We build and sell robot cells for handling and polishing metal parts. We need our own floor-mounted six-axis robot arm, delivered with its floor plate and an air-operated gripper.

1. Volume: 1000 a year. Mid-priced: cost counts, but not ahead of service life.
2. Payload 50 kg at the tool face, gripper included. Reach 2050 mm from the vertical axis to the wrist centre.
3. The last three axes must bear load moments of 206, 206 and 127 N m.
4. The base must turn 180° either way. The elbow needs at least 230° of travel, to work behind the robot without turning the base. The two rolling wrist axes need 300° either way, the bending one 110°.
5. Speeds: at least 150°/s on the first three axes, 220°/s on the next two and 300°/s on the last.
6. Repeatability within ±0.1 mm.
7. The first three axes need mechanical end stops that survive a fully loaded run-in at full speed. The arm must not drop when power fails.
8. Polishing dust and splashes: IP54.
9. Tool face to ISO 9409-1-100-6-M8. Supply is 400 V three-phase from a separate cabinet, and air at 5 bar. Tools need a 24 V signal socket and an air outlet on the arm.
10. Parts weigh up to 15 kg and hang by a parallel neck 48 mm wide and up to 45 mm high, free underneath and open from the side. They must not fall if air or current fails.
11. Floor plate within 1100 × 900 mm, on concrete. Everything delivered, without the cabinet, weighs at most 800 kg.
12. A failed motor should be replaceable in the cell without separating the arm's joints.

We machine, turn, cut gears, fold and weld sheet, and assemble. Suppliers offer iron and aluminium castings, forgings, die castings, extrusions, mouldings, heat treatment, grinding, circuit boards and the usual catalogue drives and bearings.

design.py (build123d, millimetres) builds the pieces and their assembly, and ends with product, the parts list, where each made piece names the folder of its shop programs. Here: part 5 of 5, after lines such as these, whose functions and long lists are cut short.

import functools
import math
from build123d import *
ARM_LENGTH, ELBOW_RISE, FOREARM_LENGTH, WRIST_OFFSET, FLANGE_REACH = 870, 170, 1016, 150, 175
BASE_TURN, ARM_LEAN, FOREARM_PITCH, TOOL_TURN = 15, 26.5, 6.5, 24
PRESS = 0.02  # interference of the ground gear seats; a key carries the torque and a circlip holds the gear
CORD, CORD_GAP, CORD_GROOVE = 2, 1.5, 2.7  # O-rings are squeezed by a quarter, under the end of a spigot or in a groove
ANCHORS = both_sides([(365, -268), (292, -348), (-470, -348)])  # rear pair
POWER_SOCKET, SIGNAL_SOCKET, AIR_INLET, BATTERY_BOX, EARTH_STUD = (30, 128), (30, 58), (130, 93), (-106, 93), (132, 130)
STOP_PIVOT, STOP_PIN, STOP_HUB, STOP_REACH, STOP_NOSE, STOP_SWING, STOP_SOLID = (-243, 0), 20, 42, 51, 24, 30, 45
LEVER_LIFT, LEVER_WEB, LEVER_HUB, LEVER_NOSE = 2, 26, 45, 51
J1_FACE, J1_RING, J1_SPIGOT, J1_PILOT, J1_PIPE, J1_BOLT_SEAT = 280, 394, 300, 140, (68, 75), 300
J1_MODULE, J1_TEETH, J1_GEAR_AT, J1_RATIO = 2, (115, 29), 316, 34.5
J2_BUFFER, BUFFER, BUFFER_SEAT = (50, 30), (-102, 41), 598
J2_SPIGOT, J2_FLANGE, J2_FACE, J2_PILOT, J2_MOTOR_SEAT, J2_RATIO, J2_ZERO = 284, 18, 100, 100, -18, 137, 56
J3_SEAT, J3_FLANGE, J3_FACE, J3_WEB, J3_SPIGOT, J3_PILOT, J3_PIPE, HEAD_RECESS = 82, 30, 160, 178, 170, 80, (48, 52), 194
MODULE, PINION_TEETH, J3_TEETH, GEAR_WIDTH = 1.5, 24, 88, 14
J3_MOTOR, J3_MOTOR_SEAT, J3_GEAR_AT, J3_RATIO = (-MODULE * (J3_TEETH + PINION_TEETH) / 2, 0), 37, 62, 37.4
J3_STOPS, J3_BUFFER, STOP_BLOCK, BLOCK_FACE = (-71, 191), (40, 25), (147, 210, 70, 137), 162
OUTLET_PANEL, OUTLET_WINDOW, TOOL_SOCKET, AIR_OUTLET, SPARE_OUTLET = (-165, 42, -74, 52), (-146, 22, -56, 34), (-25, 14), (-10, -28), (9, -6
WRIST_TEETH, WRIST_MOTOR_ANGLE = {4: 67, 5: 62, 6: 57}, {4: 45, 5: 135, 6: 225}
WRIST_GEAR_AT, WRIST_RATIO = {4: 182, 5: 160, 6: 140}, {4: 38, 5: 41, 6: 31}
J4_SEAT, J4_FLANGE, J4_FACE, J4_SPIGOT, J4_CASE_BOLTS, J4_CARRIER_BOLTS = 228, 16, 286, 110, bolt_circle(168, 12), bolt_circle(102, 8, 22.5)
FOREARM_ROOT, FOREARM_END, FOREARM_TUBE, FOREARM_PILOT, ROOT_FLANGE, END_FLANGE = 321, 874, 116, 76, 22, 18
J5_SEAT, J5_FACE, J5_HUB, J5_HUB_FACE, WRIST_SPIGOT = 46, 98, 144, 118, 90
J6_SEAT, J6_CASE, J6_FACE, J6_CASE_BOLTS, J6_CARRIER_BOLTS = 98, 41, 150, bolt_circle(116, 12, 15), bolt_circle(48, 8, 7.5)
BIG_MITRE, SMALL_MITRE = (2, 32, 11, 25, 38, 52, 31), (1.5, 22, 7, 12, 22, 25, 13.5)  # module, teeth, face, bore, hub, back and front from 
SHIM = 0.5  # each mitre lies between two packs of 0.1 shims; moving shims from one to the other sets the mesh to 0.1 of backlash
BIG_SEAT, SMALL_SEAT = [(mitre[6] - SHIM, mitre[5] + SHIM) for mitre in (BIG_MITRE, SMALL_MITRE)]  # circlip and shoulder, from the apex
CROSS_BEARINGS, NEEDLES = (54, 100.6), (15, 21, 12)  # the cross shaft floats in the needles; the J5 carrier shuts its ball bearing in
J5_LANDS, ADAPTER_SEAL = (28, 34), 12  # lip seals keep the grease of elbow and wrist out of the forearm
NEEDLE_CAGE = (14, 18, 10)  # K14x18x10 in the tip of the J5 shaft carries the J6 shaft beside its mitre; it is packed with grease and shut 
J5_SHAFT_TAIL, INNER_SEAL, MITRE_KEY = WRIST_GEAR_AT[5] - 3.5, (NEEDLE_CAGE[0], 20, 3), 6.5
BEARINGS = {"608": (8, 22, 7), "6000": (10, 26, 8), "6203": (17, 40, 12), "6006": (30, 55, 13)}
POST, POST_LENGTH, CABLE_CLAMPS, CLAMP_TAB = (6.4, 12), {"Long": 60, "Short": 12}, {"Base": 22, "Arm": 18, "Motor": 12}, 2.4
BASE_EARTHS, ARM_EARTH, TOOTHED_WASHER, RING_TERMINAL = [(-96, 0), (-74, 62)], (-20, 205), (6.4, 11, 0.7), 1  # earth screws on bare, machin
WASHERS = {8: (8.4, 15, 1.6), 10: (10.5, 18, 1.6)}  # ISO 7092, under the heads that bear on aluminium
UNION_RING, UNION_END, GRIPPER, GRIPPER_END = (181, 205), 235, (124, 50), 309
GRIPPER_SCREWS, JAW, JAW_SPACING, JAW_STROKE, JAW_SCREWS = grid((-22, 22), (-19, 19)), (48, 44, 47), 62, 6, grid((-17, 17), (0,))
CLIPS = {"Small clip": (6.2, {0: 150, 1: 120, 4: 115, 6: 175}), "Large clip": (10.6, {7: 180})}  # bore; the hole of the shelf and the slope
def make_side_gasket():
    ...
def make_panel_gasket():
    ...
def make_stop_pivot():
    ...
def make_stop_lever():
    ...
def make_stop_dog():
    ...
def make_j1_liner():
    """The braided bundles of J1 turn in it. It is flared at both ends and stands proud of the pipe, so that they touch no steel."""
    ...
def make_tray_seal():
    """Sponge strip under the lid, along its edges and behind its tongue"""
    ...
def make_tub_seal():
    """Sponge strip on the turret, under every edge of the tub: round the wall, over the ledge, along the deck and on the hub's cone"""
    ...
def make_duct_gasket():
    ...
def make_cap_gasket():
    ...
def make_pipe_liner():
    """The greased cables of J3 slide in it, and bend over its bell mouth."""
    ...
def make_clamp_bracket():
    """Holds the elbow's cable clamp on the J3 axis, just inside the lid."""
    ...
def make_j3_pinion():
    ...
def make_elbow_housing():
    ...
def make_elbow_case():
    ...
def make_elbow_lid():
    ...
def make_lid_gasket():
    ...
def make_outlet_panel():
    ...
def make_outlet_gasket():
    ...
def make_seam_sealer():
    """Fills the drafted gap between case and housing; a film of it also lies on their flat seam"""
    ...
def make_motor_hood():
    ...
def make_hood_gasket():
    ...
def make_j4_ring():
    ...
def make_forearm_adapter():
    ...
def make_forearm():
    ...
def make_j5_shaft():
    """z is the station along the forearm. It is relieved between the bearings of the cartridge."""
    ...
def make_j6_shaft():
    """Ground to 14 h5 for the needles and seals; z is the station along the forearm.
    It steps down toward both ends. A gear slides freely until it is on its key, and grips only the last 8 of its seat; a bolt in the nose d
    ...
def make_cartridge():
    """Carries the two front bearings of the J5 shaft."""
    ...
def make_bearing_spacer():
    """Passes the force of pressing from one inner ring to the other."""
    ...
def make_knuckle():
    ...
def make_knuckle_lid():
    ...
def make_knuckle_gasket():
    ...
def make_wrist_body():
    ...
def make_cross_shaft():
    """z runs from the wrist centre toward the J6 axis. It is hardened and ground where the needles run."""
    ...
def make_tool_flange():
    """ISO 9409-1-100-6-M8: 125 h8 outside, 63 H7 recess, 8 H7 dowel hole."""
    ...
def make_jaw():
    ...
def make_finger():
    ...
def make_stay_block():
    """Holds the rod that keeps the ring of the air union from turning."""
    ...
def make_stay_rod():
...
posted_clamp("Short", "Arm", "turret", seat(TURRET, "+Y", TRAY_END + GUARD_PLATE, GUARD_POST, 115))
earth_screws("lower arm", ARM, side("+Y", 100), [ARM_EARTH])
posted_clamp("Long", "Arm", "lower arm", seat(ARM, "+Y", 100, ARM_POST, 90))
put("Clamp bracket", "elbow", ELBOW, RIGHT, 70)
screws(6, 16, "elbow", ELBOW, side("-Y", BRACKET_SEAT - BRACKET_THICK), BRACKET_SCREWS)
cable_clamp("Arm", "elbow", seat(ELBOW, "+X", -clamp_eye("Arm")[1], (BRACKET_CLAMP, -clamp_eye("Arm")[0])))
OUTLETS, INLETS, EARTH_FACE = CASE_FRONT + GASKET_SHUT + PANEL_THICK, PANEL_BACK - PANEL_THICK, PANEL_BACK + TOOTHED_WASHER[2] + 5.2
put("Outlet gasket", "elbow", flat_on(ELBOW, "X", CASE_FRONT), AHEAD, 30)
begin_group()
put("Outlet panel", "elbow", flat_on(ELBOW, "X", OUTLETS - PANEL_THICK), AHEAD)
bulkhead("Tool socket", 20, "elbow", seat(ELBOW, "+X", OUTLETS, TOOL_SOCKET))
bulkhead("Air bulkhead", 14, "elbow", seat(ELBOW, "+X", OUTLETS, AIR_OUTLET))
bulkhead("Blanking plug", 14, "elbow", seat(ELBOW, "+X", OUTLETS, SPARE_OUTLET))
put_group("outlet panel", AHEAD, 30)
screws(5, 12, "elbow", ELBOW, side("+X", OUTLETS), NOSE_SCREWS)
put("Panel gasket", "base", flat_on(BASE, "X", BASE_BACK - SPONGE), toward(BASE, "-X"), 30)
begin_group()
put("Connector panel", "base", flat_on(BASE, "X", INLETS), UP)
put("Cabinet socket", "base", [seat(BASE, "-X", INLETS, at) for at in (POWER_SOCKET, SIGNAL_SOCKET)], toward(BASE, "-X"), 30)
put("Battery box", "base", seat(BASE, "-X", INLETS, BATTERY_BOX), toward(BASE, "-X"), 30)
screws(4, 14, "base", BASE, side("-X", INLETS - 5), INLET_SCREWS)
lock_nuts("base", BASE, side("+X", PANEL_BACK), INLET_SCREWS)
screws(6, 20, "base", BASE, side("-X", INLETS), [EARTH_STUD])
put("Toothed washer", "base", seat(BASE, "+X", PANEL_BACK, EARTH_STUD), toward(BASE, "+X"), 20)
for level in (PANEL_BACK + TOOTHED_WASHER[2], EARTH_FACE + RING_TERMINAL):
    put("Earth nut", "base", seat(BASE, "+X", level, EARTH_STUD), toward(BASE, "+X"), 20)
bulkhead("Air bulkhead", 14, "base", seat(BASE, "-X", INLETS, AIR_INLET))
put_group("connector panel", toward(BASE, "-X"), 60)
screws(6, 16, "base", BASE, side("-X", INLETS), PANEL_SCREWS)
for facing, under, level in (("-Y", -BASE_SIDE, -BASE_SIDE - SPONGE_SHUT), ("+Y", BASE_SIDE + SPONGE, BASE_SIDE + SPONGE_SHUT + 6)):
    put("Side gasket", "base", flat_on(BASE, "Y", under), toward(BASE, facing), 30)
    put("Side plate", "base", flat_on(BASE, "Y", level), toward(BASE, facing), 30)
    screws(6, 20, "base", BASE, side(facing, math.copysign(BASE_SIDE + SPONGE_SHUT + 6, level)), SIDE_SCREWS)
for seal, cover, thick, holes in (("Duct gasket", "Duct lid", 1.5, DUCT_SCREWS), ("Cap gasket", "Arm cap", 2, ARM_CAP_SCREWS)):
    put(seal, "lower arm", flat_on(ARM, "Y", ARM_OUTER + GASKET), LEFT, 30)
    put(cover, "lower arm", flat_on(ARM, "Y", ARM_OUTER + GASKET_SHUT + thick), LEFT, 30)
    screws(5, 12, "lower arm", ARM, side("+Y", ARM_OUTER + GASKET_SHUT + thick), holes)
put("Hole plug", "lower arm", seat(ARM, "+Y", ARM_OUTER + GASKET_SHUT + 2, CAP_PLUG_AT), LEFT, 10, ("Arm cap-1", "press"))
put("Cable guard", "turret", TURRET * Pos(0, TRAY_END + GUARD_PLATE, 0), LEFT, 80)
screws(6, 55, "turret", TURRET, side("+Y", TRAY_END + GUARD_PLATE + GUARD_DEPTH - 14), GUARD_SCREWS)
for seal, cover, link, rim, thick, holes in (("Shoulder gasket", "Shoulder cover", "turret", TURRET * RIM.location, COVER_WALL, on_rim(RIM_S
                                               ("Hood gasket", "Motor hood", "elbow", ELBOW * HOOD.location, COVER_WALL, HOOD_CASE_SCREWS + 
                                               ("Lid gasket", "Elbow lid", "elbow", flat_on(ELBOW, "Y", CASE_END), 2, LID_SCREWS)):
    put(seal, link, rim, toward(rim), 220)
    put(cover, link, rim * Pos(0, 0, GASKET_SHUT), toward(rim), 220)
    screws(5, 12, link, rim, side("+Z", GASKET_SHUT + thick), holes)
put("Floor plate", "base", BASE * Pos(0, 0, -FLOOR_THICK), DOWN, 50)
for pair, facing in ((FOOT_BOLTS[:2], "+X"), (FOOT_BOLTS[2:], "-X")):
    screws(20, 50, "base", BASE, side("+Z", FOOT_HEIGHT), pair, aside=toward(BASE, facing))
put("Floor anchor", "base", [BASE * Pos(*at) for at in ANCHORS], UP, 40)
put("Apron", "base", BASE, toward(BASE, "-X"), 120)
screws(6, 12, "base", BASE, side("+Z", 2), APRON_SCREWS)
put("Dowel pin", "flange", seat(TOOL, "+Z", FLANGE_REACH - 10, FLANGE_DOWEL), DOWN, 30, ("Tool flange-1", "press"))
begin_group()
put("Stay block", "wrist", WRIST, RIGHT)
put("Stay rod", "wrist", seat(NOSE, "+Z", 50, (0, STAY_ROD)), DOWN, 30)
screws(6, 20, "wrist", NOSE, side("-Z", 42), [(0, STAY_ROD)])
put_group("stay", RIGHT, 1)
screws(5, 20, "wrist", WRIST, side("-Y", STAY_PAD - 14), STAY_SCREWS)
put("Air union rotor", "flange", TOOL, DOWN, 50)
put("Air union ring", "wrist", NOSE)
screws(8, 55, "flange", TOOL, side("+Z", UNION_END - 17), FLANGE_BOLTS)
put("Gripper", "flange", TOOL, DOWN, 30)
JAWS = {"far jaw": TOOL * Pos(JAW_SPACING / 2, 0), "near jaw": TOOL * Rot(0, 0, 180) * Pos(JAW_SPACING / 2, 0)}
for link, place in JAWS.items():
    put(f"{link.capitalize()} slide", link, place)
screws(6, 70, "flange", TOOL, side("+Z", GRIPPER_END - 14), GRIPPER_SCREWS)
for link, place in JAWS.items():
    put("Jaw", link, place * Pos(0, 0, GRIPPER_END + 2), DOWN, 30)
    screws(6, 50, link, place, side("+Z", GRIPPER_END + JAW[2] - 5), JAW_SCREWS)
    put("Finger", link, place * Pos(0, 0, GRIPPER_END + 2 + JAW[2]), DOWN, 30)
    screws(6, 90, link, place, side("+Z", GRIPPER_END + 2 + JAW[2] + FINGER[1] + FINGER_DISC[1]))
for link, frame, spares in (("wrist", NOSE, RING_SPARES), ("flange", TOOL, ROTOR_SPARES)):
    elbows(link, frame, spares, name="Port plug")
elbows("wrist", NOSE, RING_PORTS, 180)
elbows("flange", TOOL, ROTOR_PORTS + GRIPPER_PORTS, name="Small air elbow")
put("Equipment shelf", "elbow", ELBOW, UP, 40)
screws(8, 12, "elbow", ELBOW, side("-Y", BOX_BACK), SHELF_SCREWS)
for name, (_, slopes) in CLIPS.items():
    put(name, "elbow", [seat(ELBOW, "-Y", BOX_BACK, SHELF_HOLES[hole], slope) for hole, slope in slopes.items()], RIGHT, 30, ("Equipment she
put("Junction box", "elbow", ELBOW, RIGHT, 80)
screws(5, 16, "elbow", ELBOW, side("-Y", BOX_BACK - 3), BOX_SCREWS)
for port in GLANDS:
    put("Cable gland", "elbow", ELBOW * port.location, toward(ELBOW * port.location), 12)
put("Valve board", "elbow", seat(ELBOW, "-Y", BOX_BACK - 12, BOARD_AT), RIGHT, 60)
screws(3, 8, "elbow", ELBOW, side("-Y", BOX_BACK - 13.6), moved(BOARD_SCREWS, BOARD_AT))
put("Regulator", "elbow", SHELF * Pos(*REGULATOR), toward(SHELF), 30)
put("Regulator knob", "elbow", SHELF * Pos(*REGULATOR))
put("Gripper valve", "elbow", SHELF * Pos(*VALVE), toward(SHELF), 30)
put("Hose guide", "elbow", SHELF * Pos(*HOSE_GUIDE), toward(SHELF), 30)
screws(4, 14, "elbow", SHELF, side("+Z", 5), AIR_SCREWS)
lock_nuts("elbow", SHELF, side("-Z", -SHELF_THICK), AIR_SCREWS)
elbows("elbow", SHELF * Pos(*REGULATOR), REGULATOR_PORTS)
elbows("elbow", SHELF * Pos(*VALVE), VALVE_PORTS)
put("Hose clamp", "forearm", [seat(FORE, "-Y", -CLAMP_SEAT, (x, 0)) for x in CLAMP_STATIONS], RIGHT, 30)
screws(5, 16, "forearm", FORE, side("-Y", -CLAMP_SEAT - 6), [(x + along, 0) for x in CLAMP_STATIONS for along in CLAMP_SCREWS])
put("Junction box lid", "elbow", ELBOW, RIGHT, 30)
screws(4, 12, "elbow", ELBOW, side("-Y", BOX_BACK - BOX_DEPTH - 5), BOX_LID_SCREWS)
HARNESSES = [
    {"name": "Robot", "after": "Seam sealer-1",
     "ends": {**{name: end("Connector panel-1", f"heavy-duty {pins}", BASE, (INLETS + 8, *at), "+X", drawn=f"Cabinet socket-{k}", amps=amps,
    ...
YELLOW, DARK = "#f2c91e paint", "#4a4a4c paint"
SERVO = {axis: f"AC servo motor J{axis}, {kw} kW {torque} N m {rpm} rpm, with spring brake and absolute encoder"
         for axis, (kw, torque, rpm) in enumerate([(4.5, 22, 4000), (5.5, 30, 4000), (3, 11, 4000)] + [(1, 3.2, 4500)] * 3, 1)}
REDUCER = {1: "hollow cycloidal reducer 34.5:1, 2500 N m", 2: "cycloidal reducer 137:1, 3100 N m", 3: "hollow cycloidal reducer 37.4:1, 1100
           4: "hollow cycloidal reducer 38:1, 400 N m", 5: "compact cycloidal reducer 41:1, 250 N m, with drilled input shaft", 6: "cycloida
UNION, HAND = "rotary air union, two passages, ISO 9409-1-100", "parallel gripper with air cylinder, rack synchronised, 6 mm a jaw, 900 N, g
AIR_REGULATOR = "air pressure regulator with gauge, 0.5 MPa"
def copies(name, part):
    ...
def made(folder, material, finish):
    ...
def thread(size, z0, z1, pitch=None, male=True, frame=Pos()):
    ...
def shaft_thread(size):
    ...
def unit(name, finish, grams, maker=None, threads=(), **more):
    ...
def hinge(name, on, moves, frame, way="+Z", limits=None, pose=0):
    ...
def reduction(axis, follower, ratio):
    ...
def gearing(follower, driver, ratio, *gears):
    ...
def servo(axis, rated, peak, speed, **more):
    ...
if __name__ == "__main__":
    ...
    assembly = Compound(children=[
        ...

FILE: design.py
        *copies("Elbow housing", make_elbow_housing()),  # Elbow housing
        *copies("Elbow case", make_elbow_case()),  # Elbow case
        *copies("Elbow lid", make_elbow_lid()),  # Elbow lid
        *copies("Lid gasket", make_lid_gasket()),  # Lid gasket
        *copies("Outlet panel", make_outlet_panel()),  # Outlet panel
        *copies("Outlet gasket", make_outlet_gasket()),  # Outlet gasket
        *copies("Motor hood", make_motor_hood()),  # Motor hood
        *copies("Hood gasket", make_hood_gasket()),  # Hood gasket
        *copies("J4 mounting ring", make_j4_ring()),  # J4 mounting ring
        *copies("Forearm adapter", make_forearm_adapter()),  # Forearm adapter
        *copies("Forearm", make_forearm()),  # Forearm
        *copies("J5 drive shaft", make_j5_shaft()),  # J5 drive shaft
        *copies("J6 drive shaft", make_j6_shaft()),  # J6 drive shaft
        *copies("Bearing cartridge", make_cartridge()),  # Bearing cartridge
        *copies("Knuckle", make_knuckle()),  # Knuckle
        *copies("Knuckle lid", make_knuckle_lid()),  # Knuckle lid
        *copies("Knuckle gasket", make_knuckle_gasket()),  # Knuckle gasket
        *copies("Wrist body", make_wrist_body()),  # Wrist body
        *copies("Cross shaft", make_cross_shaft()),  # Cross shaft
        *copies("Tool flange", make_tool_flange()),  # Tool flange
        *copies("Jaw", make_jaw()),  # Jaw
        *copies("Finger", make_finger()),  # Finger
        *copies("Stay block", make_stay_block()),  # Stay block
        *copies("Stay rod", make_stay_rod()),  # Stay rod
        *copies("Equipment shelf", make_shelf()),  # Equipment shelf
        *copies("Valve board", make_valve_board()),  # Valve board
        *copies("Side gasket", make_side_gasket()),  # Side gasket
        *copies("Panel gasket", make_panel_gasket()),  # Panel gasket
        *copies("Duct gasket", make_duct_gasket()),  # Duct gasket
        *copies("Cap gasket", make_cap_gasket()),  # Cap gasket
        *copies("Stop pivot", make_stop_pivot()),  # Stop pivot
        *copies("Stop lever", make_stop_lever()),  # Stop lever
        *copies("Stop dog", make_stop_dog()),  # Stop dog
        *copies("J3 pinion", make_j3_pinion()),  # J3 pinion
        *copies("Pipe liner", make_pipe_liner()),  # Pipe liner
        *copies("Clamp bracket", make_clamp_bracket()),  # Clamp bracket
        *copies("Bearing spacer", make_bearing_spacer()),  # Bearing spacer

        *copies("J1 pipe liner", make_j1_liner()),  # J1 pipe liner
        *copies("J1 motor stator", make_stator("Main")),  # J1 motor stator
        *copies("J1 motor rotor", make_rotor("Main")),  # J1 motor rotor
        *copies("J1 motor brake", make_brake("Main")),  # J1 motor brake
        *copies("J1 motor encoder", make_encoder("Main")),  # J1 motor encoder
        *copies("J2 motor stator", make_stator("Shoulder")),  # J2 motor stator
        *copies("J2 motor rotor", make_rotor("Shoulder")),  # J2 motor rotor
        *copies("J2 motor brake", make_brake("Shoulder")),  # J2 motor brake
        *copies("J2 motor encoder", make_encoder("Shoulder")),  # J2 motor encoder
        *copies("J3 motor stator", make_stator("Elbow")),  # J3 motor stator
        *copies("J3 motor rotor", make_rotor("Elbow")),  # J3 motor rotor
        *copies("J3 motor brake", make_brake("Elbow")),  # J3 motor brake
        *copies("J3 motor encoder", make_encoder("Elbow")),  # J3 motor encoder
        *copies("J4 motor stator", make_stator("Wrist")),  # J4 motor stator
        *copies("J4 motor rotor", make_rotor("Wrist")),  # J4 motor rotor
        *copies("J4 motor brake", make_brake("Wrist")),  # J4 motor brake
        *copies("J4 motor encoder", make_encoder("Wrist")),  # J4 motor encoder
        *copies("J5 motor stator", make_stator("Wrist")),  # J5 motor stator
        *copies("J5 motor rotor", make_rotor("Wrist")),  # J5 motor rotor
        *copies("J5 motor brake", make_brake("Wrist")),  # J5 motor brake
        *copies("J5 motor encoder", make_encoder("Wrist")),  # J5 motor encoder
        *copies("J6 motor stator", make_stator("Wrist")),  # J6 motor stator
        *copies("J6 motor rotor", make_rotor("Wrist")),  # J6 motor rotor
        *copies("J6 motor brake", make_brake("Wrist")),  # J6 motor brake
        *copies("J6 motor encoder", make_encoder("Wrist")),  # J6 motor encoder
        *copies("J1 reducer case", make_j1_case()),  # J1 reducer case
        *copies("J1 reducer carrier", make_j1_carrier()),  # J1 reducer carrier
        *copies("J1 reducer input", make_j1_input()),  # J1 reducer input
        *copies("J2 reducer case", make_j2_case()),  # J2 reducer case
        *copies("J2 reducer carrier", make_j2_carrier()),  # J2 reducer carrier
        *copies("J2 reducer input", make_j2_input()),  # J2 reducer input
        *copies("J3 reducer case", make_j3_case()),  # J3 reducer case
        *copies("J3 reducer carrier", make_j3_carrier()),  # J3 reducer carrier
        *copies("J3 reducer input", make_j3_input()),  # J3 reducer input
        *copies("J4 reducer case", make_j4_case()),  # J4 reducer case
        *copies("J4 reducer carrier", make_j4_carrier()),  # J4 reducer carrier
        *copies("J4 reducer input", make_j4_input()),  # J4 reducer input
        *copies("J5 reducer case", make_j5_case()),  # J5 reducer case
        *copies("J5 reducer carrier", make_j5_carrier()),  # J5 reducer carrier
        *copies("J5 reducer input", make_j5_input()),  # J5 reducer input
        *copies("J6 reducer case", make_j6_case()),  # J6 reducer case
        *copies("J6 reducer carrier", make_j6_carrier()),  # J6 reducer carrier
        *copies("J6 reducer input", make_j6_input()),  # J6 reducer input
        *copies("Large mitre gear", make_mitre(BIG_MITRE)),  # Large mitre gear
        *copies("Small mitre gear", make_mitre(SMALL_MITRE)),  # Small mitre gear
        *copies("Bearing 6000 inner", make_race("6000", False)),  # Bearing 6000 inner
        *copies("Bearing 6000 outer", make_race("6000", True)),  # Bearing 6000 outer
        *copies("Bearing 608 inner", make_race("608", False)),  # Bearing 608 inner
        *copies("Bearing 608 outer", make_race("608", True)),  # Bearing 608 outer
        *copies("Bearing 6203 inner", make_race("6203", False)),  # Bearing 6203 inner
        *copies("Bearing 6203 outer", make_race("6203", True)),  # Bearing 6203 outer
        *copies("Bearing 6006 inner", make_race("6006", False)),  # Bearing 6006 inner
        *copies("Bearing 6006 outer", make_race("6006", True)),  # Bearing 6006 outer
        *copies("J1 pipe seal", make_lip_seal(J1_PIPE[1] - 0.06, 90, 8)),  # J1 pipe seal
        *copies("J3 pipe seal", make_lip_seal(J3_PIPE[1] - 0.06, 65, 8)),  # J3 pipe seal
        *copies("Adapter seal", make_lip_seal(J5_LANDS[0], 47, 7)),  # Adapter seal
        *copies("Cartridge seal", make_lip_seal(J5_LANDS[1], 55, 8)),  # Cartridge seal
        *copies("Inner shaft seal", make_lip_seal(*INNER_SEAL)),  # Inner shaft seal
        *copies("Large shim pack", make_ring(25.1, 35, SHIM)),  # Large shim pack
        *copies("Small shim pack", make_ring(12.1, 18, SHIM)),  # Small shim pack
        *copies("Needle bearing", make_ring(NEEDLES[0] + 0.04, NEEDLES[1] + PRESS, NEEDLES[2])),  # Needle bearing
        *copies("Washer M8", make_ring(*WASHERS[8])),  # Washer M8
        *copies("Washer M10", make_ring(*WASHERS[10])),  # Washer M10
        *copies("Sealing cap", make_ring(0, BEARINGS["6000"][1], 4)),  # Sealing cap
        *copies("Key", make_key()),  # Key
        *copies("Large end washer", make_end_washer(32)),  # Large end washer
        *copies("Medium end washer", make_end_washer(19)),  # Medium end washer
        *copies("Small end washer", make_end_washer(16)),  # Small end washer
        *copies("Dowel pin", make_ring(0, 8, 18)),  # Dowel pin
        *copies("Small dowel pin", make_ring(0, 5, 12)),  # Small dowel pin
        *copies("Long dowel pin", make_ring(0, 6, 40)),  # Long dowel pin
        *copies("Floor anchor", make_anchor()),  # Floor anchor
        *copies("J1 buffer", make_block_buffer()),  # J1 buffer
        *copies("J2 buffer", make_buffer(*J2_BUFFER)),  # J2 buffer
        *copies("J3 buffer", make_buffer(*J3_BUFFER)),  # J3 buffer
        *copies("Grease plug", make_grease_plug()),  # Grease plug
        *copies("Long tie post", make_ring(*POST, POST_LENGTH["Long"])),  # Long tie post
        *copies("Short tie post", make_ring(*POST, POST_LENGTH["Short"])),  # Short tie post
        *copies("Base cable clamp", make_cable_clamp("Base", 2)),  # Base cable clamp
        *copies("Arm cable clamp", make_cable_clamp("Arm")),  # Arm cable clamp
        *copies("Motor cable clamp", make_cable_clamp("Motor")),  # Motor cable clamp
        *copies("Edge guard", make_edge_guard()),  # Edge guard
        *copies("Blanking plug", make_bulkhead(14, 15, 6)),  # Blanking plug
        *copies("Port plug", make_port_plug()),  # Port plug
        *copies("Hole plug", make_hole_plug()),  # Hole plug
        *copies("Cabinet socket", make_cabinet_socket()),  # Cabinet socket
        *copies("Battery box", make_battery_box()),  # Battery box
        *copies("Tool socket", make_bulkhead(20, 26, 34)),  # Tool socket
        *copies("Air bulkhead", make_bulkhead(14, 15, 26, 5)),  # Air bulkhead
        *copies("Panel nut M20", make_nut(20, 25, 4)),  # Panel nut M20
        *copies("Panel nut M14", make_nut(14, 19, 4)),  # Panel nut M14
        *copies("Small air elbow", make_air_elbow(4)),  # Small air elbow
        *copies("Air elbow", make_air_elbow(6)),  # Air elbow
        *copies("Air union rotor", make_union_rotor()),  # Air union rotor
        *copies("Air union ring", make_union_ring()),  # Air union ring
        *copies("Gripper", make_gripper()),  # Gripper
        *copies("Far jaw slide", make_gripper_slide()),  # Far jaw slide
        *copies("Near jaw slide", make_gripper_slide()),  # Near jaw slide
        *copies("Hose clamp", make_hose_clamp()),  # Hose clamp
        *copies("Hose guide", make_hose_guide()),  # Hose guide
        *copies("Small clip", make_clip(CLIPS["Small clip"][0])),  # Small clip
        *copies("Large clip", make_clip(CLIPS["Large clip"][0])),  # Large clip
        *copies("Gripper valve", make_valve()),  # Gripper valve
        *copies("Regulator", make_regulator()),  # Regulator
        *copies("Regulator knob", make_regulator_knob()),  # Regulator knob
        *copies("Junction box", make_junction_box()),  # Junction box
        *copies("Junction box lid", make_box_lid()),  # Junction box lid
        *copies("Cable gland", make_gland()),  # Cable gland
        *copies("Lock nut", make_nut(4, 7, 3.2, 1.8)),  # Lock nut
        *copies("Earth nut", make_nut(6, 10, 5.2)),  # Earth nut
        *copies("Toothed washer", make_ring(*TOOTHED_WASHER)),  # Toothed washer
        *copies("Sunk plug", make_sunk_plug()),  # Sunk plug
        *copies("Needle cage", make_ring(NEEDLE_CAGE[0] + 0.04, *NEEDLE_CAGE[1:])),  # Needle cage
        *copies("Tub seal", make_tub_seal()),  # Tub seal
        *copies("Tray seal", make_tray_seal()),  # Tray seal
        *copies("Seam sealer", make_seam_sealer()),  # Seam sealer
        *copies("Hub dust ring", make_ring(104, 126, 10)),  # Hub dust ring
        *copies("Circlip 10", make_circlip(10)),  # Circlip 10
        *copies("Circlip 12", make_circlip(12)),  # Circlip 12
        *copies("Circlip 17", make_circlip(17)),  # Circlip 17
        *copies("Circlip 25", make_circlip(25)),  # Circlip 25
        *copies("Circlip 26", make_circlip(26)),  # Circlip 26
        *copies("Circlip 42", make_circlip(42)),  # Circlip 42
        *copies("Circlip 65", make_circlip(65)),  # Circlip 65
        *copies("Screw M3x8", make_screw(3, 8)),  # Screw M3x8
        *copies("Screw M4x12", make_screw(4, 12)),  # Screw M4x12
        *copies("Screw M4x14", make_screw(4, 14)),  # Screw M4x14
        *copies("Screw M5x12", make_screw(5, 12)),  # Screw M5x12
        *copies("Screw M5x16", make_screw(5, 16)),  # Screw M5x16
        *copies("Screw M5x20", make_screw(5, 20)),  # Screw M5x20
        *copies("Screw M5x30", make_screw(5, 30)),  # Screw M5x30
        *copies("Screw M5x50", make_screw(5, 50)),  # Screw M5x50
        *copies("Screw M6x10", make_screw(6, 10)),  # Screw M6x10
        *copies("Screw M6x12", make_screw(6, 12)),  # Screw M6x12
        *copies("Screw M6x16", make_screw(6, 16)),  # Screw M6x16
        *copies("Screw M6x20", make_screw(6, 20)),  # Screw M6x20
        *copies("Screw M6x25", make_screw(6, 25)),  # Screw M6x25
        *copies("Screw M6x35", make_screw(6, 35)),  # Screw M6x35
        *copies("Screw M6x50", make_screw(6, 50)),  # Screw M6x50
        *copies("Screw M6x55", make_screw(6, 55)),  # Screw M6x55
        *copies("Screw M6x70", make_screw(6, 70)),  # Screw M6x70
        *copies("Screw M6x90", make_screw(6, 90)),  # Screw M6x90
        *copies("Screw M8x12", make_screw(8, 12)),  # Screw M8x12
        *copies("Screw M8x20", make_screw(8, 20)),  # Screw M8x20
        *copies("Screw M8x25", make_screw(8, 25)),  # Screw M8x25
        *copies("Screw M8x35", make_screw(8, 35)),  # Screw M8x35
        *copies("Screw M8x40", make_screw(8, 40)),  # Screw M8x40
        *copies("Screw M8x55", make_screw(8, 55)),  # Screw M8x55
        *copies("Screw M10x25", make_screw(10, 25)),  # Screw M10x25
        *copies("Screw M10x50", make_screw(10, 50)),  # Screw M10x50
        *copies("Screw M12x30", make_screw(12, 30)),  # Screw M12x30
        *copies("Screw M12x40", make_screw(12, 40)),  # Screw M12x40
        *copies("Screw M12x75", make_screw(12, 75)),  # Screw M12x75
        *copies("Screw M16x30", make_screw(16, 30)),  # Screw M16x30
        *copies("Screw M16x55", make_screw(16, 55)),  # Screw M16x55
        *copies("Screw M16x60", make_screw(16, 60)),  # Screw M16x60
        *copies("Screw M20x50", make_screw(20, 50)),  # Screw M20x50
        *copies("O-ring 6", make_o_ring(6)),  # O-ring 6
        *copies("O-ring 52", make_o_ring(52)),  # O-ring 52
        *copies("O-ring 60", make_o_ring(60)),  # O-ring 60
        *copies("O-ring 66", make_o_ring(66)),  # O-ring 66
        *copies("O-ring 75", make_o_ring(75)),  # O-ring 75
        *copies("O-ring 86", make_o_ring(86)),  # O-ring 86
        *copies("O-ring 91", make_o_ring(91)),  # O-ring 91
        *copies("O-ring 106", make_o_ring(106)),  # O-ring 106
        *copies("O-ring 110", make_o_ring(110)),  # O-ring 110
        *copies("O-ring 166", make_o_ring(166)),  # O-ring 166
        *copies("O-ring 280", make_o_ring(280)),  # O-ring 280
        *copies("O-ring 295", make_o_ring(295)),  # O-ring 295
    ])

    WRIST_STAGE = {axis: -teeth / PINION_TEETH for axis, teeth in WRIST_TEETH.items()}
    product = {
        "name": "Six-axis industrial robot, 50 kg at 2050 mm, with offset wrist and pin gripper",
        "yearly": 1000,
        "pieces": {
            "Floor plate": made("floor_plate", "mild steel S235", DARK),
            "Base": made("base", "cast iron", DARK),
            "Side plate": made("side_plate", "mild steel S235", DARK),
            "Connector panel": made("connector_panel", "steel DC01", DARK),
            "Apron": made("apron", "mild steel S235", DARK),
            "Stop bridge": made("stop_bridge", "steel C45", DARK),
            "J1 cable pipe": made("j1_pipe", "steel C45", "steel"),
            "J1 centre gear": made("j1_gear", "case-hardening steel 16MnCr5", "steel"),
            "J1 pinion": made("j1_pinion", "case-hardening steel 16MnCr5", "steel"),
            "Turret": made("turret", "ductile iron", YELLOW),
            "Tray lid": made("tray_lid", "steel DC01", YELLOW),
            "Guard plate": made("guard_plate", "mild steel S235", YELLOW),
            "Cable guard": made("cable_guard", "aluminium A356", YELLOW),
            "Tub floor": made("tub_floor", "steel DC01", YELLOW),
            "Tub roof": made("tub_roof", "steel DC01", YELLOW),
            "Tub wing": made("tub_wing", "steel DC01", YELLOW),
            "Tub flange": made("tub_flange", "mild steel S235", YELLOW),
            "Tub lug": made("tub_lug", "mild steel S235", YELLOW),
            "Shoulder gasket": made("shoulder_gasket", "rubber NBR", "black rubber"),
            "Shoulder cover": made("shoulder_cover", "aluminium A356", YELLOW),
            "Lower arm": made("lower_arm", "ductile iron", YELLOW),
            "Duct lid": made("duct_lid", "steel DC01", YELLOW),
            "Arm cap": made("arm_cap", "steel DC01", YELLOW),
            "J3 cable pipe": made("j3_pipe", "steel C45", "steel"),
            "J3 centre gear": made("j3_gear", "case-hardening steel 16MnCr5", "steel"),
            "J4 gear": made("j4_gear", "case-hardening steel 16MnCr5", "steel"),
            "J5 gear": made("j5_gear", "case-hardening steel 16MnCr5", "steel"),
            "J6 gear": made("j6_gear", "case-hardening steel 16MnCr5", "steel"),
            "Long pinion": made("long_pinion", "case-hardening steel 16MnCr5", "steel"),
            "Middle pinion": made("middle_pinion", "case-hardening steel 16MnCr5", "steel"),
            "Short pinion": made("short_pinion", "case-hardening steel 16MnCr5", "steel"),
            "Elbow housing": made("elbow_housing", "aluminium A356", YELLOW),
            "Elbow case": made("elbow_case", "aluminium A356", YELLOW),
            "Elbow lid": made("elbow_lid", "steel DC01", YELLOW),
            "Lid gasket": made("lid_gasket", "rubber NBR", "black rubber"),
            "Outlet panel": made("outlet_panel", "steel DC01", YELLOW),
            "Outlet gasket": made("outlet_gasket", "rubber NBR", "black rubber"),
            "Motor hood": made("motor_hood", "aluminium A356", YELLOW),
            "Hood gasket": made("hood_gasket", "rubber NBR", "black rubber"),
            "J4 mounting ring": made("j4_ring", "aluminium 6061-T6", YELLOW),
            "Forearm adapter": made("forearm_adapter", "aluminium 6061-T6", YELLOW),
            "Forearm": made("forearm", "aluminium A356", YELLOW),
            "J5 drive shaft": made("j5_shaft", "alloy steel 42CrMo4", "steel"),
            "J6 drive shaft": made("j6_shaft", "alloy steel 42CrMo4", "steel"),
            "Bearing cartridge": made("cartridge", "steel C45", "steel"),
            "Knuckle": made("knuckle", "aluminium A356", YELLOW),
            "Knuckle lid": made("knuckle_lid", "aluminium 5052-H32", YELLOW),
            "Knuckle gasket": made("knuckle_gasket", "rubber NBR", "black rubber"),
            "Wrist body": made("wrist_body", "aluminium A356", YELLOW),
            "Cross shaft": made("cross_shaft", "case-hardening steel 16MnCr5", "steel"),
            "Tool flange": made("tool_flange", "steel C45", "blackened steel"),
            "Jaw": made("jaw", "steel C45", "nickel"),
            "Finger": made("finger", "stainless steel 303", "stainless steel"),
            "Stay block": made("stay_block", "aluminium 6061-T6", "#232325 anodised"),
            "Stay rod": made("stay_rod", "steel C45", "blackened steel"),
            "Equipment shelf": made("shelf", "mild steel S235", "#303236 paint"),
            "Valve board": made("valve_board", "FR4", "green"),
            "Side gasket": made("side_gasket", "foam", "black rubber"),
            "Panel gasket": made("panel_gasket", "foam", "black rubber"),
            "Duct gasket": made("duct_gasket", "rubber NBR", "black rubber"),
            "Cap gasket": made("cap_gasket", "rubber NBR", "black rubber"),
            "Stop pivot": made("stop_pivot", "steel C45", "blackened steel"),
            "Stop lever": made("stop_lever", "alloy steel 42CrMo4", "blackened steel"),
            "Stop dog": made("stop_dog", "alloy steel 42CrMo4", "blackened steel"),
            "J3 pinion": made("j3_pinion", "case-hardening steel 16MnCr5", "steel"),
            "Pipe liner": made("pipe_liner", "acetal (POM)", "white plastic"),
            "Clamp bracket": made("clamp_bracket", "mild steel S235", "zinc steel"),
            "Bearing spacer": made("bearing_spacer", "steel C45", "steel"),
            "J1 pipe liner": made("j1_liner", "acetal (POM)", "white plastic"),
            "J1 motor stator": unit(SERVO[1], "black paint", 13500),
            "J1 motor rotor": unit(SERVO[1], "steel", 6500, threads=[shaft_thread("Main")]),
            "J1 motor brake": unit(SERVO[1], "black paint", 3500),
            "J1 motor encoder": unit(SERVO[1], "#c0281e plastic", 500),
            "J2 motor stator": unit(SERVO[2], "black paint", 17500),
            "J2 motor rotor": unit(SERVO[2], "steel", 8500, threads=[shaft_thread("Shoulder")]),
            "J2 motor brake": unit(SERVO[2], "black paint", 3500),
            "J2 motor encoder": unit(SERVO[2], "#c0281e plastic", 500),
            "J3 motor stator": unit(SERVO[3], "black paint", 6900),
            "J3 motor rotor": unit(SERVO[3], "steel", 3100, threads=[shaft_thread("Elbow")]),
            "J3 motor brake": unit(SERVO[3], "black paint", 1700),
            "J3 motor encoder": unit(SERVO[3], "#c0281e plastic", 400),
            "J4 motor stator": unit(SERVO[4], "black paint", 2450),
            "J4 motor rotor": unit(SERVO[4], "steel", 1050, threads=[shaft_thread("Wrist")]),
            "J4 motor brake": unit(SERVO[4], "black paint", 800),
            "J4 motor encoder": unit(SERVO[4], "#c0281e plastic", 200),
            "J5 motor stator": unit(SERVO[5], "black paint", 2450),
            "J5 motor rotor": unit(SERVO[5], "steel", 1050, threads=[shaft_thread("Wrist")]),
            "J5 motor brake": unit(SERVO[5], "black paint", 800),
            "J5 motor encoder": unit(SERVO[5], "#c0281e plastic", 200),
            "J6 motor stator": unit(SERVO[6], "black paint", 2450),
            "J6 motor rotor": unit(SERVO[6], "steel", 1050, threads=[shaft_thread("Wrist")]),
            "J6 motor brake": unit(SERVO[6], "black paint", 800),
            "J6 motor encoder": unit(SERVO[6], "#c0281e plastic", 200),
            "J1 reducer case": unit(REDUCER[1], "black paint", 19000, make_j1_case),
            "J1 reducer carrier": unit(REDUCER[1], "steel", 31000, make_j1_carrier),
            "J1 reducer input": unit(REDUCER[1], "steel", 3000, make_j1_input),
            "J2 reducer case": unit(REDUCER[2], "black paint", 12500),
            "J2 reducer carrier": unit(REDUCER[2], "steel", 31000, make_j2_carrier),
            "J2 reducer input": unit(REDUCER[2], "steel", 600),
            "J3 reducer case": unit(REDUCER[3], "black paint", 5200),
            "J3 reducer carrier": unit(REDUCER[3], "steel", 12200, make_j3_carrier),
            "J3 reducer input": unit(REDUCER[3], "steel", 600),
            "J4 reducer case": unit(REDUCER[4], "black paint", 3600),
            "J4 reducer carrier": unit(REDUCER[4], "steel", 5000, make_j4_carrier),
            "J4 reducer input": unit(REDUCER[4], "steel", 700),
            "J5 reducer case": unit(REDUCER[5], YELLOW, 2000),
            "J5 reducer carrier": unit(REDUCER[5], "steel", 2500, make_j5_carrier),
            "J5 reducer input": unit(REDUCER[5], "steel", 160),
            "J6 reducer case": unit(REDUCER[6], YELLOW, 3000),
            "J6 reducer carrier": unit(REDUCER[6], "steel", 2600, make_j6_carrier),
            "J6 reducer input": unit(REDUCER[6], "steel", 220),
            "Large mitre gear": unit("mitre gear module 2, 32 teeth, carburised and lapped", "steel", 280),
            "Small mitre gear": unit("mitre gear module 1.5, 22 teeth, carburised and lapped", "steel", 40),
            "Bearing 6000 inner": {"bought": "BEARING 6000"},
            "Bearing 6000 outer": {"bought": "BEARING 6000"},
            "Bearing 608 inner": {"bought": "BEARING 608"},
            "Bearing 608 outer": {"bought": "BEARING 608"},
            "Bearing 6203 inner": {"bought": "BEARING 6203"},
            "Bearing 6203 outer": {"bought": "BEARING 6203"},
            "Bearing 6006 inner": unit("ball bearing 6006 2RS", "steel", 58),
            "Bearing 6006 outer": unit("ball bearing 6006 2RS", "steel", 58),
            "J1 pipe seal": unit("shaft seal 75x90x8 NBR", "black rubber", 25, material="rubber NBR"),
            "J3 pipe seal": unit("shaft seal 52x65x8 NBR", "black rubber", 15, material="rubber NBR"),
            "Adapter seal": unit("shaft seal 28x47x7 NBR", "black rubber", 12, material="rubber NBR"),
            "Cartridge seal": unit("shaft seal 34x55x8 NBR", "black rubber", 17, material="rubber NBR"),
            "Inner shaft seal": unit("shaft seal 14x20x3 NBR, steel-backed", "black rubber", 1, material="rubber NBR"),
            "Large shim pack": unit("five shim rings DIN 988 25x35x0.1", "steel", 2),
            "Small shim pack": unit("five shim rings DIN 988 12x18x0.1", "steel", 0.6),
            "Needle bearing": unit("drawn cup needle bearing HK1512, 15 x 21 x 12", "steel", 11),
            "Washer M8": unit("washer ISO 7092 8, 300 HV", "blackened steel", 1.5),
            "Washer M10": unit("washer ISO 7092 10, 300 HV", "blackened steel", 2),
            "Sealing cap": unit("end cap seal 26x4 NBR", YELLOW, 5, material="rubber NBR"),
            "Key": unit("parallel key DIN 6885 A 4x4x10", "steel", 1),
            "Large end washer": unit("shaft end washer 8.4x42x4", "steel", 42),
            "Medium end washer": unit("shaft end washer 6.4x24x2", "steel", 7),
            "Small end washer": unit("shaft end washer 5.4x21x2", "steel", 5),
            "Dowel pin": {"bought": "ISO2338 8x18"},
            "Small dowel pin": {"bought": "ISO2338 5x12"},
            "Long dowel pin": {"bought": "ISO2338 6x40"},
            "Floor anchor": unit("floor anchor M20 with nut and washer", "zinc steel", 250),
            "J1 buffer": unit("polyurethane block buffer 44x28x44 between steel plates, M8, 95 Shore A", "black rubber", 175, make_block_buffer),
            "J2 buffer": unit("polyurethane stop buffer 50x30 M10, 92 Shore A", "black rubber", 110, threads=[thread(10, 0, -10)]),
            "J3 buffer": unit("polyurethane stop buffer 40x25 M10, 95 Shore A", "black rubber", 65, threads=[thread(10, 0, -10)]),
            "Grease plug": unit("seal bolt M10x8 with bonded washer", "zinc steel", 8, threads=[thread(10, 0, -8)]),
            **{f"{name} tie post": unit(f"spacer sleeve 6.4x12x{length}", "zinc steel", round(0.64 * length)) for name, length in POST_LENGTH.items()},
            **{f"{name} cable clamp": unit(f"{'two-eared clip' if name == 'Base' else 'P-clip'} {size} mm, band 20 wide, rubber-lined steel, M6", "zinc steel", size + 10) for name, size in CABLE_CLAMPS.items()},
            "Edge guard": unit("edge grommet for a 100 hole in 6 mm plate", "black rubber", 12, material="rubber NBR"),
            "Blanking plug": unit("blanking plug M14x1 with seal", "nickel", 20, threads=[thread(14, 0, -11, 1)]),
            "Port plug": unit("blanking screw M5 with seal", "nickel", 2, threads=[thread(5, 0, -4)]),
            "Hole plug": unit("push-in sealing plug for a 16 hole", YELLOW, 2, material="rubber NBR"),
            "Cabinet socket": unit("heavy-duty bulkhead socket size 24 B with two levers, modular inserts, 500 V, contacts of 10 to 40 A", "grey paint", 260),
            "Battery box": unit("battery box with four D cells and 0.5 A fuse, 6 V", "black plastic", 680),
            "Tool socket": unit("round tool connector, 9 contacts, M20 bulkhead, with its plug", "black plastic", 70, threads=[thread(20, 0, -11, 1.5)]),
            "Air bulkhead": unit("push-in bulkhead air coupling M14, 6 mm tube", "nickel", 35, threads=[thread(14, 0, -11, 1)]),
            "Panel nut M20": unit("panel nut M20x1.5", "nickel", 7, threads=[thread(20, 0, 4, 1.5, False)]),
            "Panel nut M14": unit("panel nut M14x1", "nickel", 5, threads=[thread(14, 0, 4, 1, False)]),
            "Small air elbow": unit("push-in swivel elbow M5, 4 mm tube", "nickel", 7, threads=[thread(5, 0, -4)]),
            "Air elbow": unit("push-in swivel elbow M5, 6 mm tube", "nickel", 8, threads=[thread(5, 0, -4)]),
            "Air union rotor": unit(UNION, "steel", 2100, make_union_rotor),
            "Air union ring": unit(UNION, "blackened steel", 400, make_union_ring),
            "Gripper": unit(HAND, "#56524f paint", 1000, make_gripper),
            "Far jaw slide": unit(HAND, "steel", 110, make_gripper_slide),
            "Near jaw slide": unit(HAND, "steel", 110, make_gripper_slide),
            "Hose clamp": unit("hose holder with two-way insert, 13 mm", "black plastic", 45),
            "Hose guide": unit("hose lead-through on a foot, 13 mm", "nickel", 120),
            "Small clip": unit("push-in cable clip for 6 mm, ribbed foot", "black plastic", 1, material="PA6", flexible=True),
            "Large clip": unit("push-in cable clip for 10 mm, ribbed foot", "black plastic", 1, material="PA6", flexible=True),
            "Gripper valve": unit("5/2 solenoid valve M5, 24 V 2 W", "aluminium", 130, make_valve),
            "Regulator": unit(AIR_REGULATOR, "grey paint", 260, make_regulator),
            "Regulator knob": unit(AIR_REGULATOR, "#3f7fb5 plastic", 20),
            "Junction box": unit("die-cast enclosure 140x114x56", "#a3a3a3 paint", 420, make_junction_box, threads=[thread(16, 0, -4, 1.5, False, gland.location) for gland in GLANDS]),
            "Junction box lid": unit("lid for die-cast enclosure 140x114", "#a3a3a3 paint", 190),
            "Cable gland": unit("cable gland M16x1.5 for 4 to 8 mm", "grey plastic", 8, threads=[thread(16, 0, -8, 1.5)]),
            "Lock nut": {"bought": "ISO10511 M4"},
            "Earth nut": {"bought": "ISO4032 M6"},
            "Toothed washer": unit("serrated lock washer DIN 6798 A 6.4", "zinc steel", 0.4),
            "Sunk plug": {"bought": "ISO4026 M10x10"},
            "Needle cage": unit("needle roller and cage bearing K14x18x10, 14 x 18 x 10", "steel", 4),
            "Tub seal": unit("self-adhesive closed-cell EPDM sponge strip 10 x 3", "black rubber", 10, material="foam"),
            "Tray seal": unit("self-adhesive closed-cell EPDM sponge strip 25 x 2", "black rubber", 5, material="foam"),
            "Seam sealer": unit("polyurethane seam sealer", YELLOW, 50, material="rubber"),
            "Hub dust ring": unit("self-adhesive felt sealing ring 104x126x10", "dark grey felt", 12, material="felt"),
            "Circlip 10": unit("shaft circlip DIN 471 10 x 1", "blackened spring steel", 0.3, material="spring steel", flexible=True),
            "Circlip 12": unit("shaft circlip DIN 471 12 x 1", "blackened spring steel", 0.5, material="spring steel", flexible=True),
            "Circlip 17": unit("shaft circlip DIN 471 17 x 1", "blackened spring steel", 0.8, material="spring steel", flexible=True),
            "Circlip 25": unit("shaft circlip DIN 471 25 x 1.2", "blackened spring steel", 1.9, material="spring steel", flexible=True),
            "Circlip 26": unit("bore circlip DIN 472 26 x 1.2", "blackened spring steel", 1.6, material="spring steel", flexible=True),
            "Circlip 42": unit("shaft circlip DIN 471 42 x 1.75", "blackened spring steel", 6.5, material="spring steel", flexible=True),
            "Circlip 65": unit("shaft circlip DIN 471 65 x 2.5", "blackened spring steel", 18, material="spring steel", flexible=True),

            **{name: {"bought": f"ISO4762 {name.split()[1]} 12.9", "finish": "blackened steel"} for name in PLACES if name.startswith("Screw")},
            **{name: {"bought": f"ORING {name.split()[1]}x{CORD}", "material": "rubber NBR"} for name in PLACES if name.startswith("O-ring")},
        },
        "bodies": BODIES,
        "joins": JOINS,
        "joints": [
            hinge("J1", "base", "turret", TURRET * Pos(0, 0, J1_FACE - 30), "+Z", (-180, 180), -BASE_TURN),
            hinge("J2", "turret", "lower arm", HUB * Pos(0, J2_FACE / 2, 0), "+Y", (-90, 135), -ARM_LEAN),
            hinge("J3", "lower arm", "elbow", ELBOW * Pos(0, J3_SEAT + 20, 0), "-Y", J3_STOPS, FOREARM_PITCH - ARM_LEAN),
            hinge("J4", "elbow", "forearm", FORE * Pos(J4_SEAT + 30, 0, 0), "+X", (-360, 360)),
            hinge("J5", "forearm", "wrist", KNUCKLE * Pos(0, -J5_SEAT - 30, 0), "-Y", (-125, 125), -90 - FOREARM_PITCH),
            hinge("J6", "wrist", "flange", NOSE * Pos(0, 0, J6_SEAT + 15), "+Z", (-360, 360), TOOL_TURN),
            hinge("J1 stop", "base", "J1 stop", STOP * Pos(0, 0, LEVER_LIFT + LEVER_HUB / 2), "+Z", (-STOP_SWING, STOP_SWING)),
            hinge("J1 gear", "turret", "J1 gear", TURRET * Pos(0, 0, J1_FACE)),
            hinge("J3 gear", "elbow", "J3 gear", seat(ELBOW, "+Y", J3_SEAT + 10)),
            hinge("J4 gear", "elbow", "J4 gear", seat(FORE, "+X", J4_SEAT + 30)),
            hinge("J5 shaft", "forearm", "J5 shaft", seat(FORE, "+X", FOREARM_END)),
            hinge("J6 shaft", "forearm", "J6 shaft", seat(KNUCKLE, "+X", 44)),
            hinge("J5 input", "forearm", "J5 input", J5_INPUT * Pos(0, 0, J5_SEAT + 30)),
            hinge("cross shaft", "wrist", "cross shaft", CROSS * Pos(0, 0, CROSS_BEARINGS[1] + 6)),
            hinge("J6 input", "wrist", "J6 input", NOSE * Pos(0, 0, 46)),
            *[hinge(f"J{axis} rotor", "turret" if axis < 3 else "elbow", f"J{axis} rotor", at) for axis, at in MOTOR_AT.items()],
            *[{"name": jaw, "type": "slide", "on": "flange", "moves": jaw, "at": point(JAWS[jaw], z=GRIPPER_END - 8), "axis": toward(TOOL, way), "range": [0, JAW_STROKE]} for jaw, way in zip(JAWS, ("+X", "-X"))],
        ],
        "stops": [{"joint": jaw, "at": end, "between": [f"{jaw.capitalize()} slide-1", "Gripper-1"]} for jaw in JAWS for end in (0, JAW_STROKE)]
                 + [{"joint": "J1 stop", "at": way * STOP_SWING, "between": ["Stop lever-1", f"J1 buffer-{k}"]} for k, way in enumerate((-1, 1), 1)]
                 + [{"joint": "J3", "at": angle + ARM_LEAN - FOREARM_PITCH, "between": [f"J3 buffer-{k}", "Lower arm-1"]} for k, angle in enumerate(J3_STOPS, 1)],
        "followers": [{"joint": "J1 stop", "between": ["Stop lever-1", "Stop dog-1"], "pushed": True}],
        # The wrist is coupled: the controller adds the turn of J4 to the J5 and J6 shafts, and that of J5 to the J6 shaft; each couple names one drive
        "couples": [
            reduction(1, "J1 gear", -J1_RATIO),
            gearing("J1 rotor", "J1 gear", J1_TEETH[0] / J1_TEETH[1], "J1 pinion-1", "J1 centre gear-1"),
            reduction(2, "J2 rotor", J2_RATIO),
            reduction(3, "J3 gear", J3_RATIO),
            gearing("J3 rotor", "J3 gear", -J3_TEETH / PINION_TEETH, "J3 pinion-1", "J3 centre gear-1"),
            reduction(4, "J4 gear", WRIST_RATIO[4]),
            gearing("J4 rotor", "J4 gear", WRIST_STAGE[4], "Long pinion-1", "J4 gear-1"),
            reduction(5, "J5 input", WRIST_RATIO[5]),
            gearing("J5 shaft", "J5 input", 1, "Large mitre gear-1", "Large mitre gear-2"),
            gearing("J5 rotor", "J5 shaft", WRIST_STAGE[5], "Middle pinion-1", "J5 gear-1"),
            reduction(6, "J6 input", WRIST_RATIO[6]),
            gearing("cross shaft", "J6 input", 1, "Small mitre gear-2", "Small mitre gear-3"),
            gearing("J6 shaft", "cross shaft", 1, "Small mitre gear-1", "Small mitre gear-4"),
            gearing("J6 rotor", "J6 shaft", WRIST_STAGE[6], "Short pinion-1", "J6 gear-1"),
            {"follows": "near jaw", "drive": "far jaw", "ratio": 1, "between": ["Near jaw slide-1", "Far jaw slide-1"], "unit": True},
        ],
        # Stall torques of 22, 30, 11, 3.2, 3.2 and 3.2 N m through 137, 137, 137, 106, 106 and 74 to 1, less 15 to 20% of losses, give 2560, 3490, 1280, 288, 278 and 188 N m.
        # The J6 motor turns with J4 as well as with J5
        "drives": [
            servo(1, 2500, 6000, 175), servo(2, 3100, 6500, 175), servo(3, 1100, 2600, 175),
            servo(4, 280, 600, 250), servo(5, 250, 560, 250, **{"with": "J4"}), servo(6, 150, 380, 355, **{"with": "J5"}),
            {"joint": "far jaw", "by": ["Gripper-1", "Far jaw slide-1"], "rated": 900, "peak": 900, "speed": 60},
        ],
        # The 50 kg are the rating at the flange, and include the gripper
        "tools": [{"on": "Tool flange-1", "at": point(TOOL, z=FLANGE_REACH), "payload_kg": 50}],
        "harnesses": HARNESSES,
        "order": ORDER[0],
        "show": [
            {"move": {"J1": 55, "J2": 45, "J3": -4, "J5": 49, "far jaw": JAW_STROKE}, "seconds": 1.8},
            {"move": {"far jaw": 0}, "seconds": 0.4},
            {"move": {"J1": 0, "J2": 25, "J3": 25, "J4": 70, "J5": 98, "J6": 120}, "seconds": 2.2},
            {"move": {"J2": 0, "J3": 0, "J4": 0, "J5": 0, "J6": 0}, "seconds": 1.8},
        ],
        "stands": False,
        "mounted": ["Floor plate-1", *[f"Floor anchor-{k + 1}" for k in range(len(ANCHORS))]],
        # 560 kg of robot, 148 of floor plate, and an estimated 17 of apron, tool and air equipment
        "spec": {"grams": 725000, "volts": 400, "watts": 2500, "ip": 54, "mates": [["Tool flange-1", "PCD 100"]],
                 "loads": [{"on": "Tool flange-1", "newtons": 490, "way": DOWN, "at": point(TOOL, z=FLANGE_REACH)},
                           *({"joint": joint, "newton_metres": moment} for joint, moment in (("J4", 206), ("J5", 206), ("J6", 127)))],
                 "flows": [{"of": "air", "bar": 5, "in": point(BASE, INLETS - 22, *AIR_INLET), "out": point(ELBOW, OUTLETS + 22, *AIR_OUTLET), "bore": 4}]},
    }
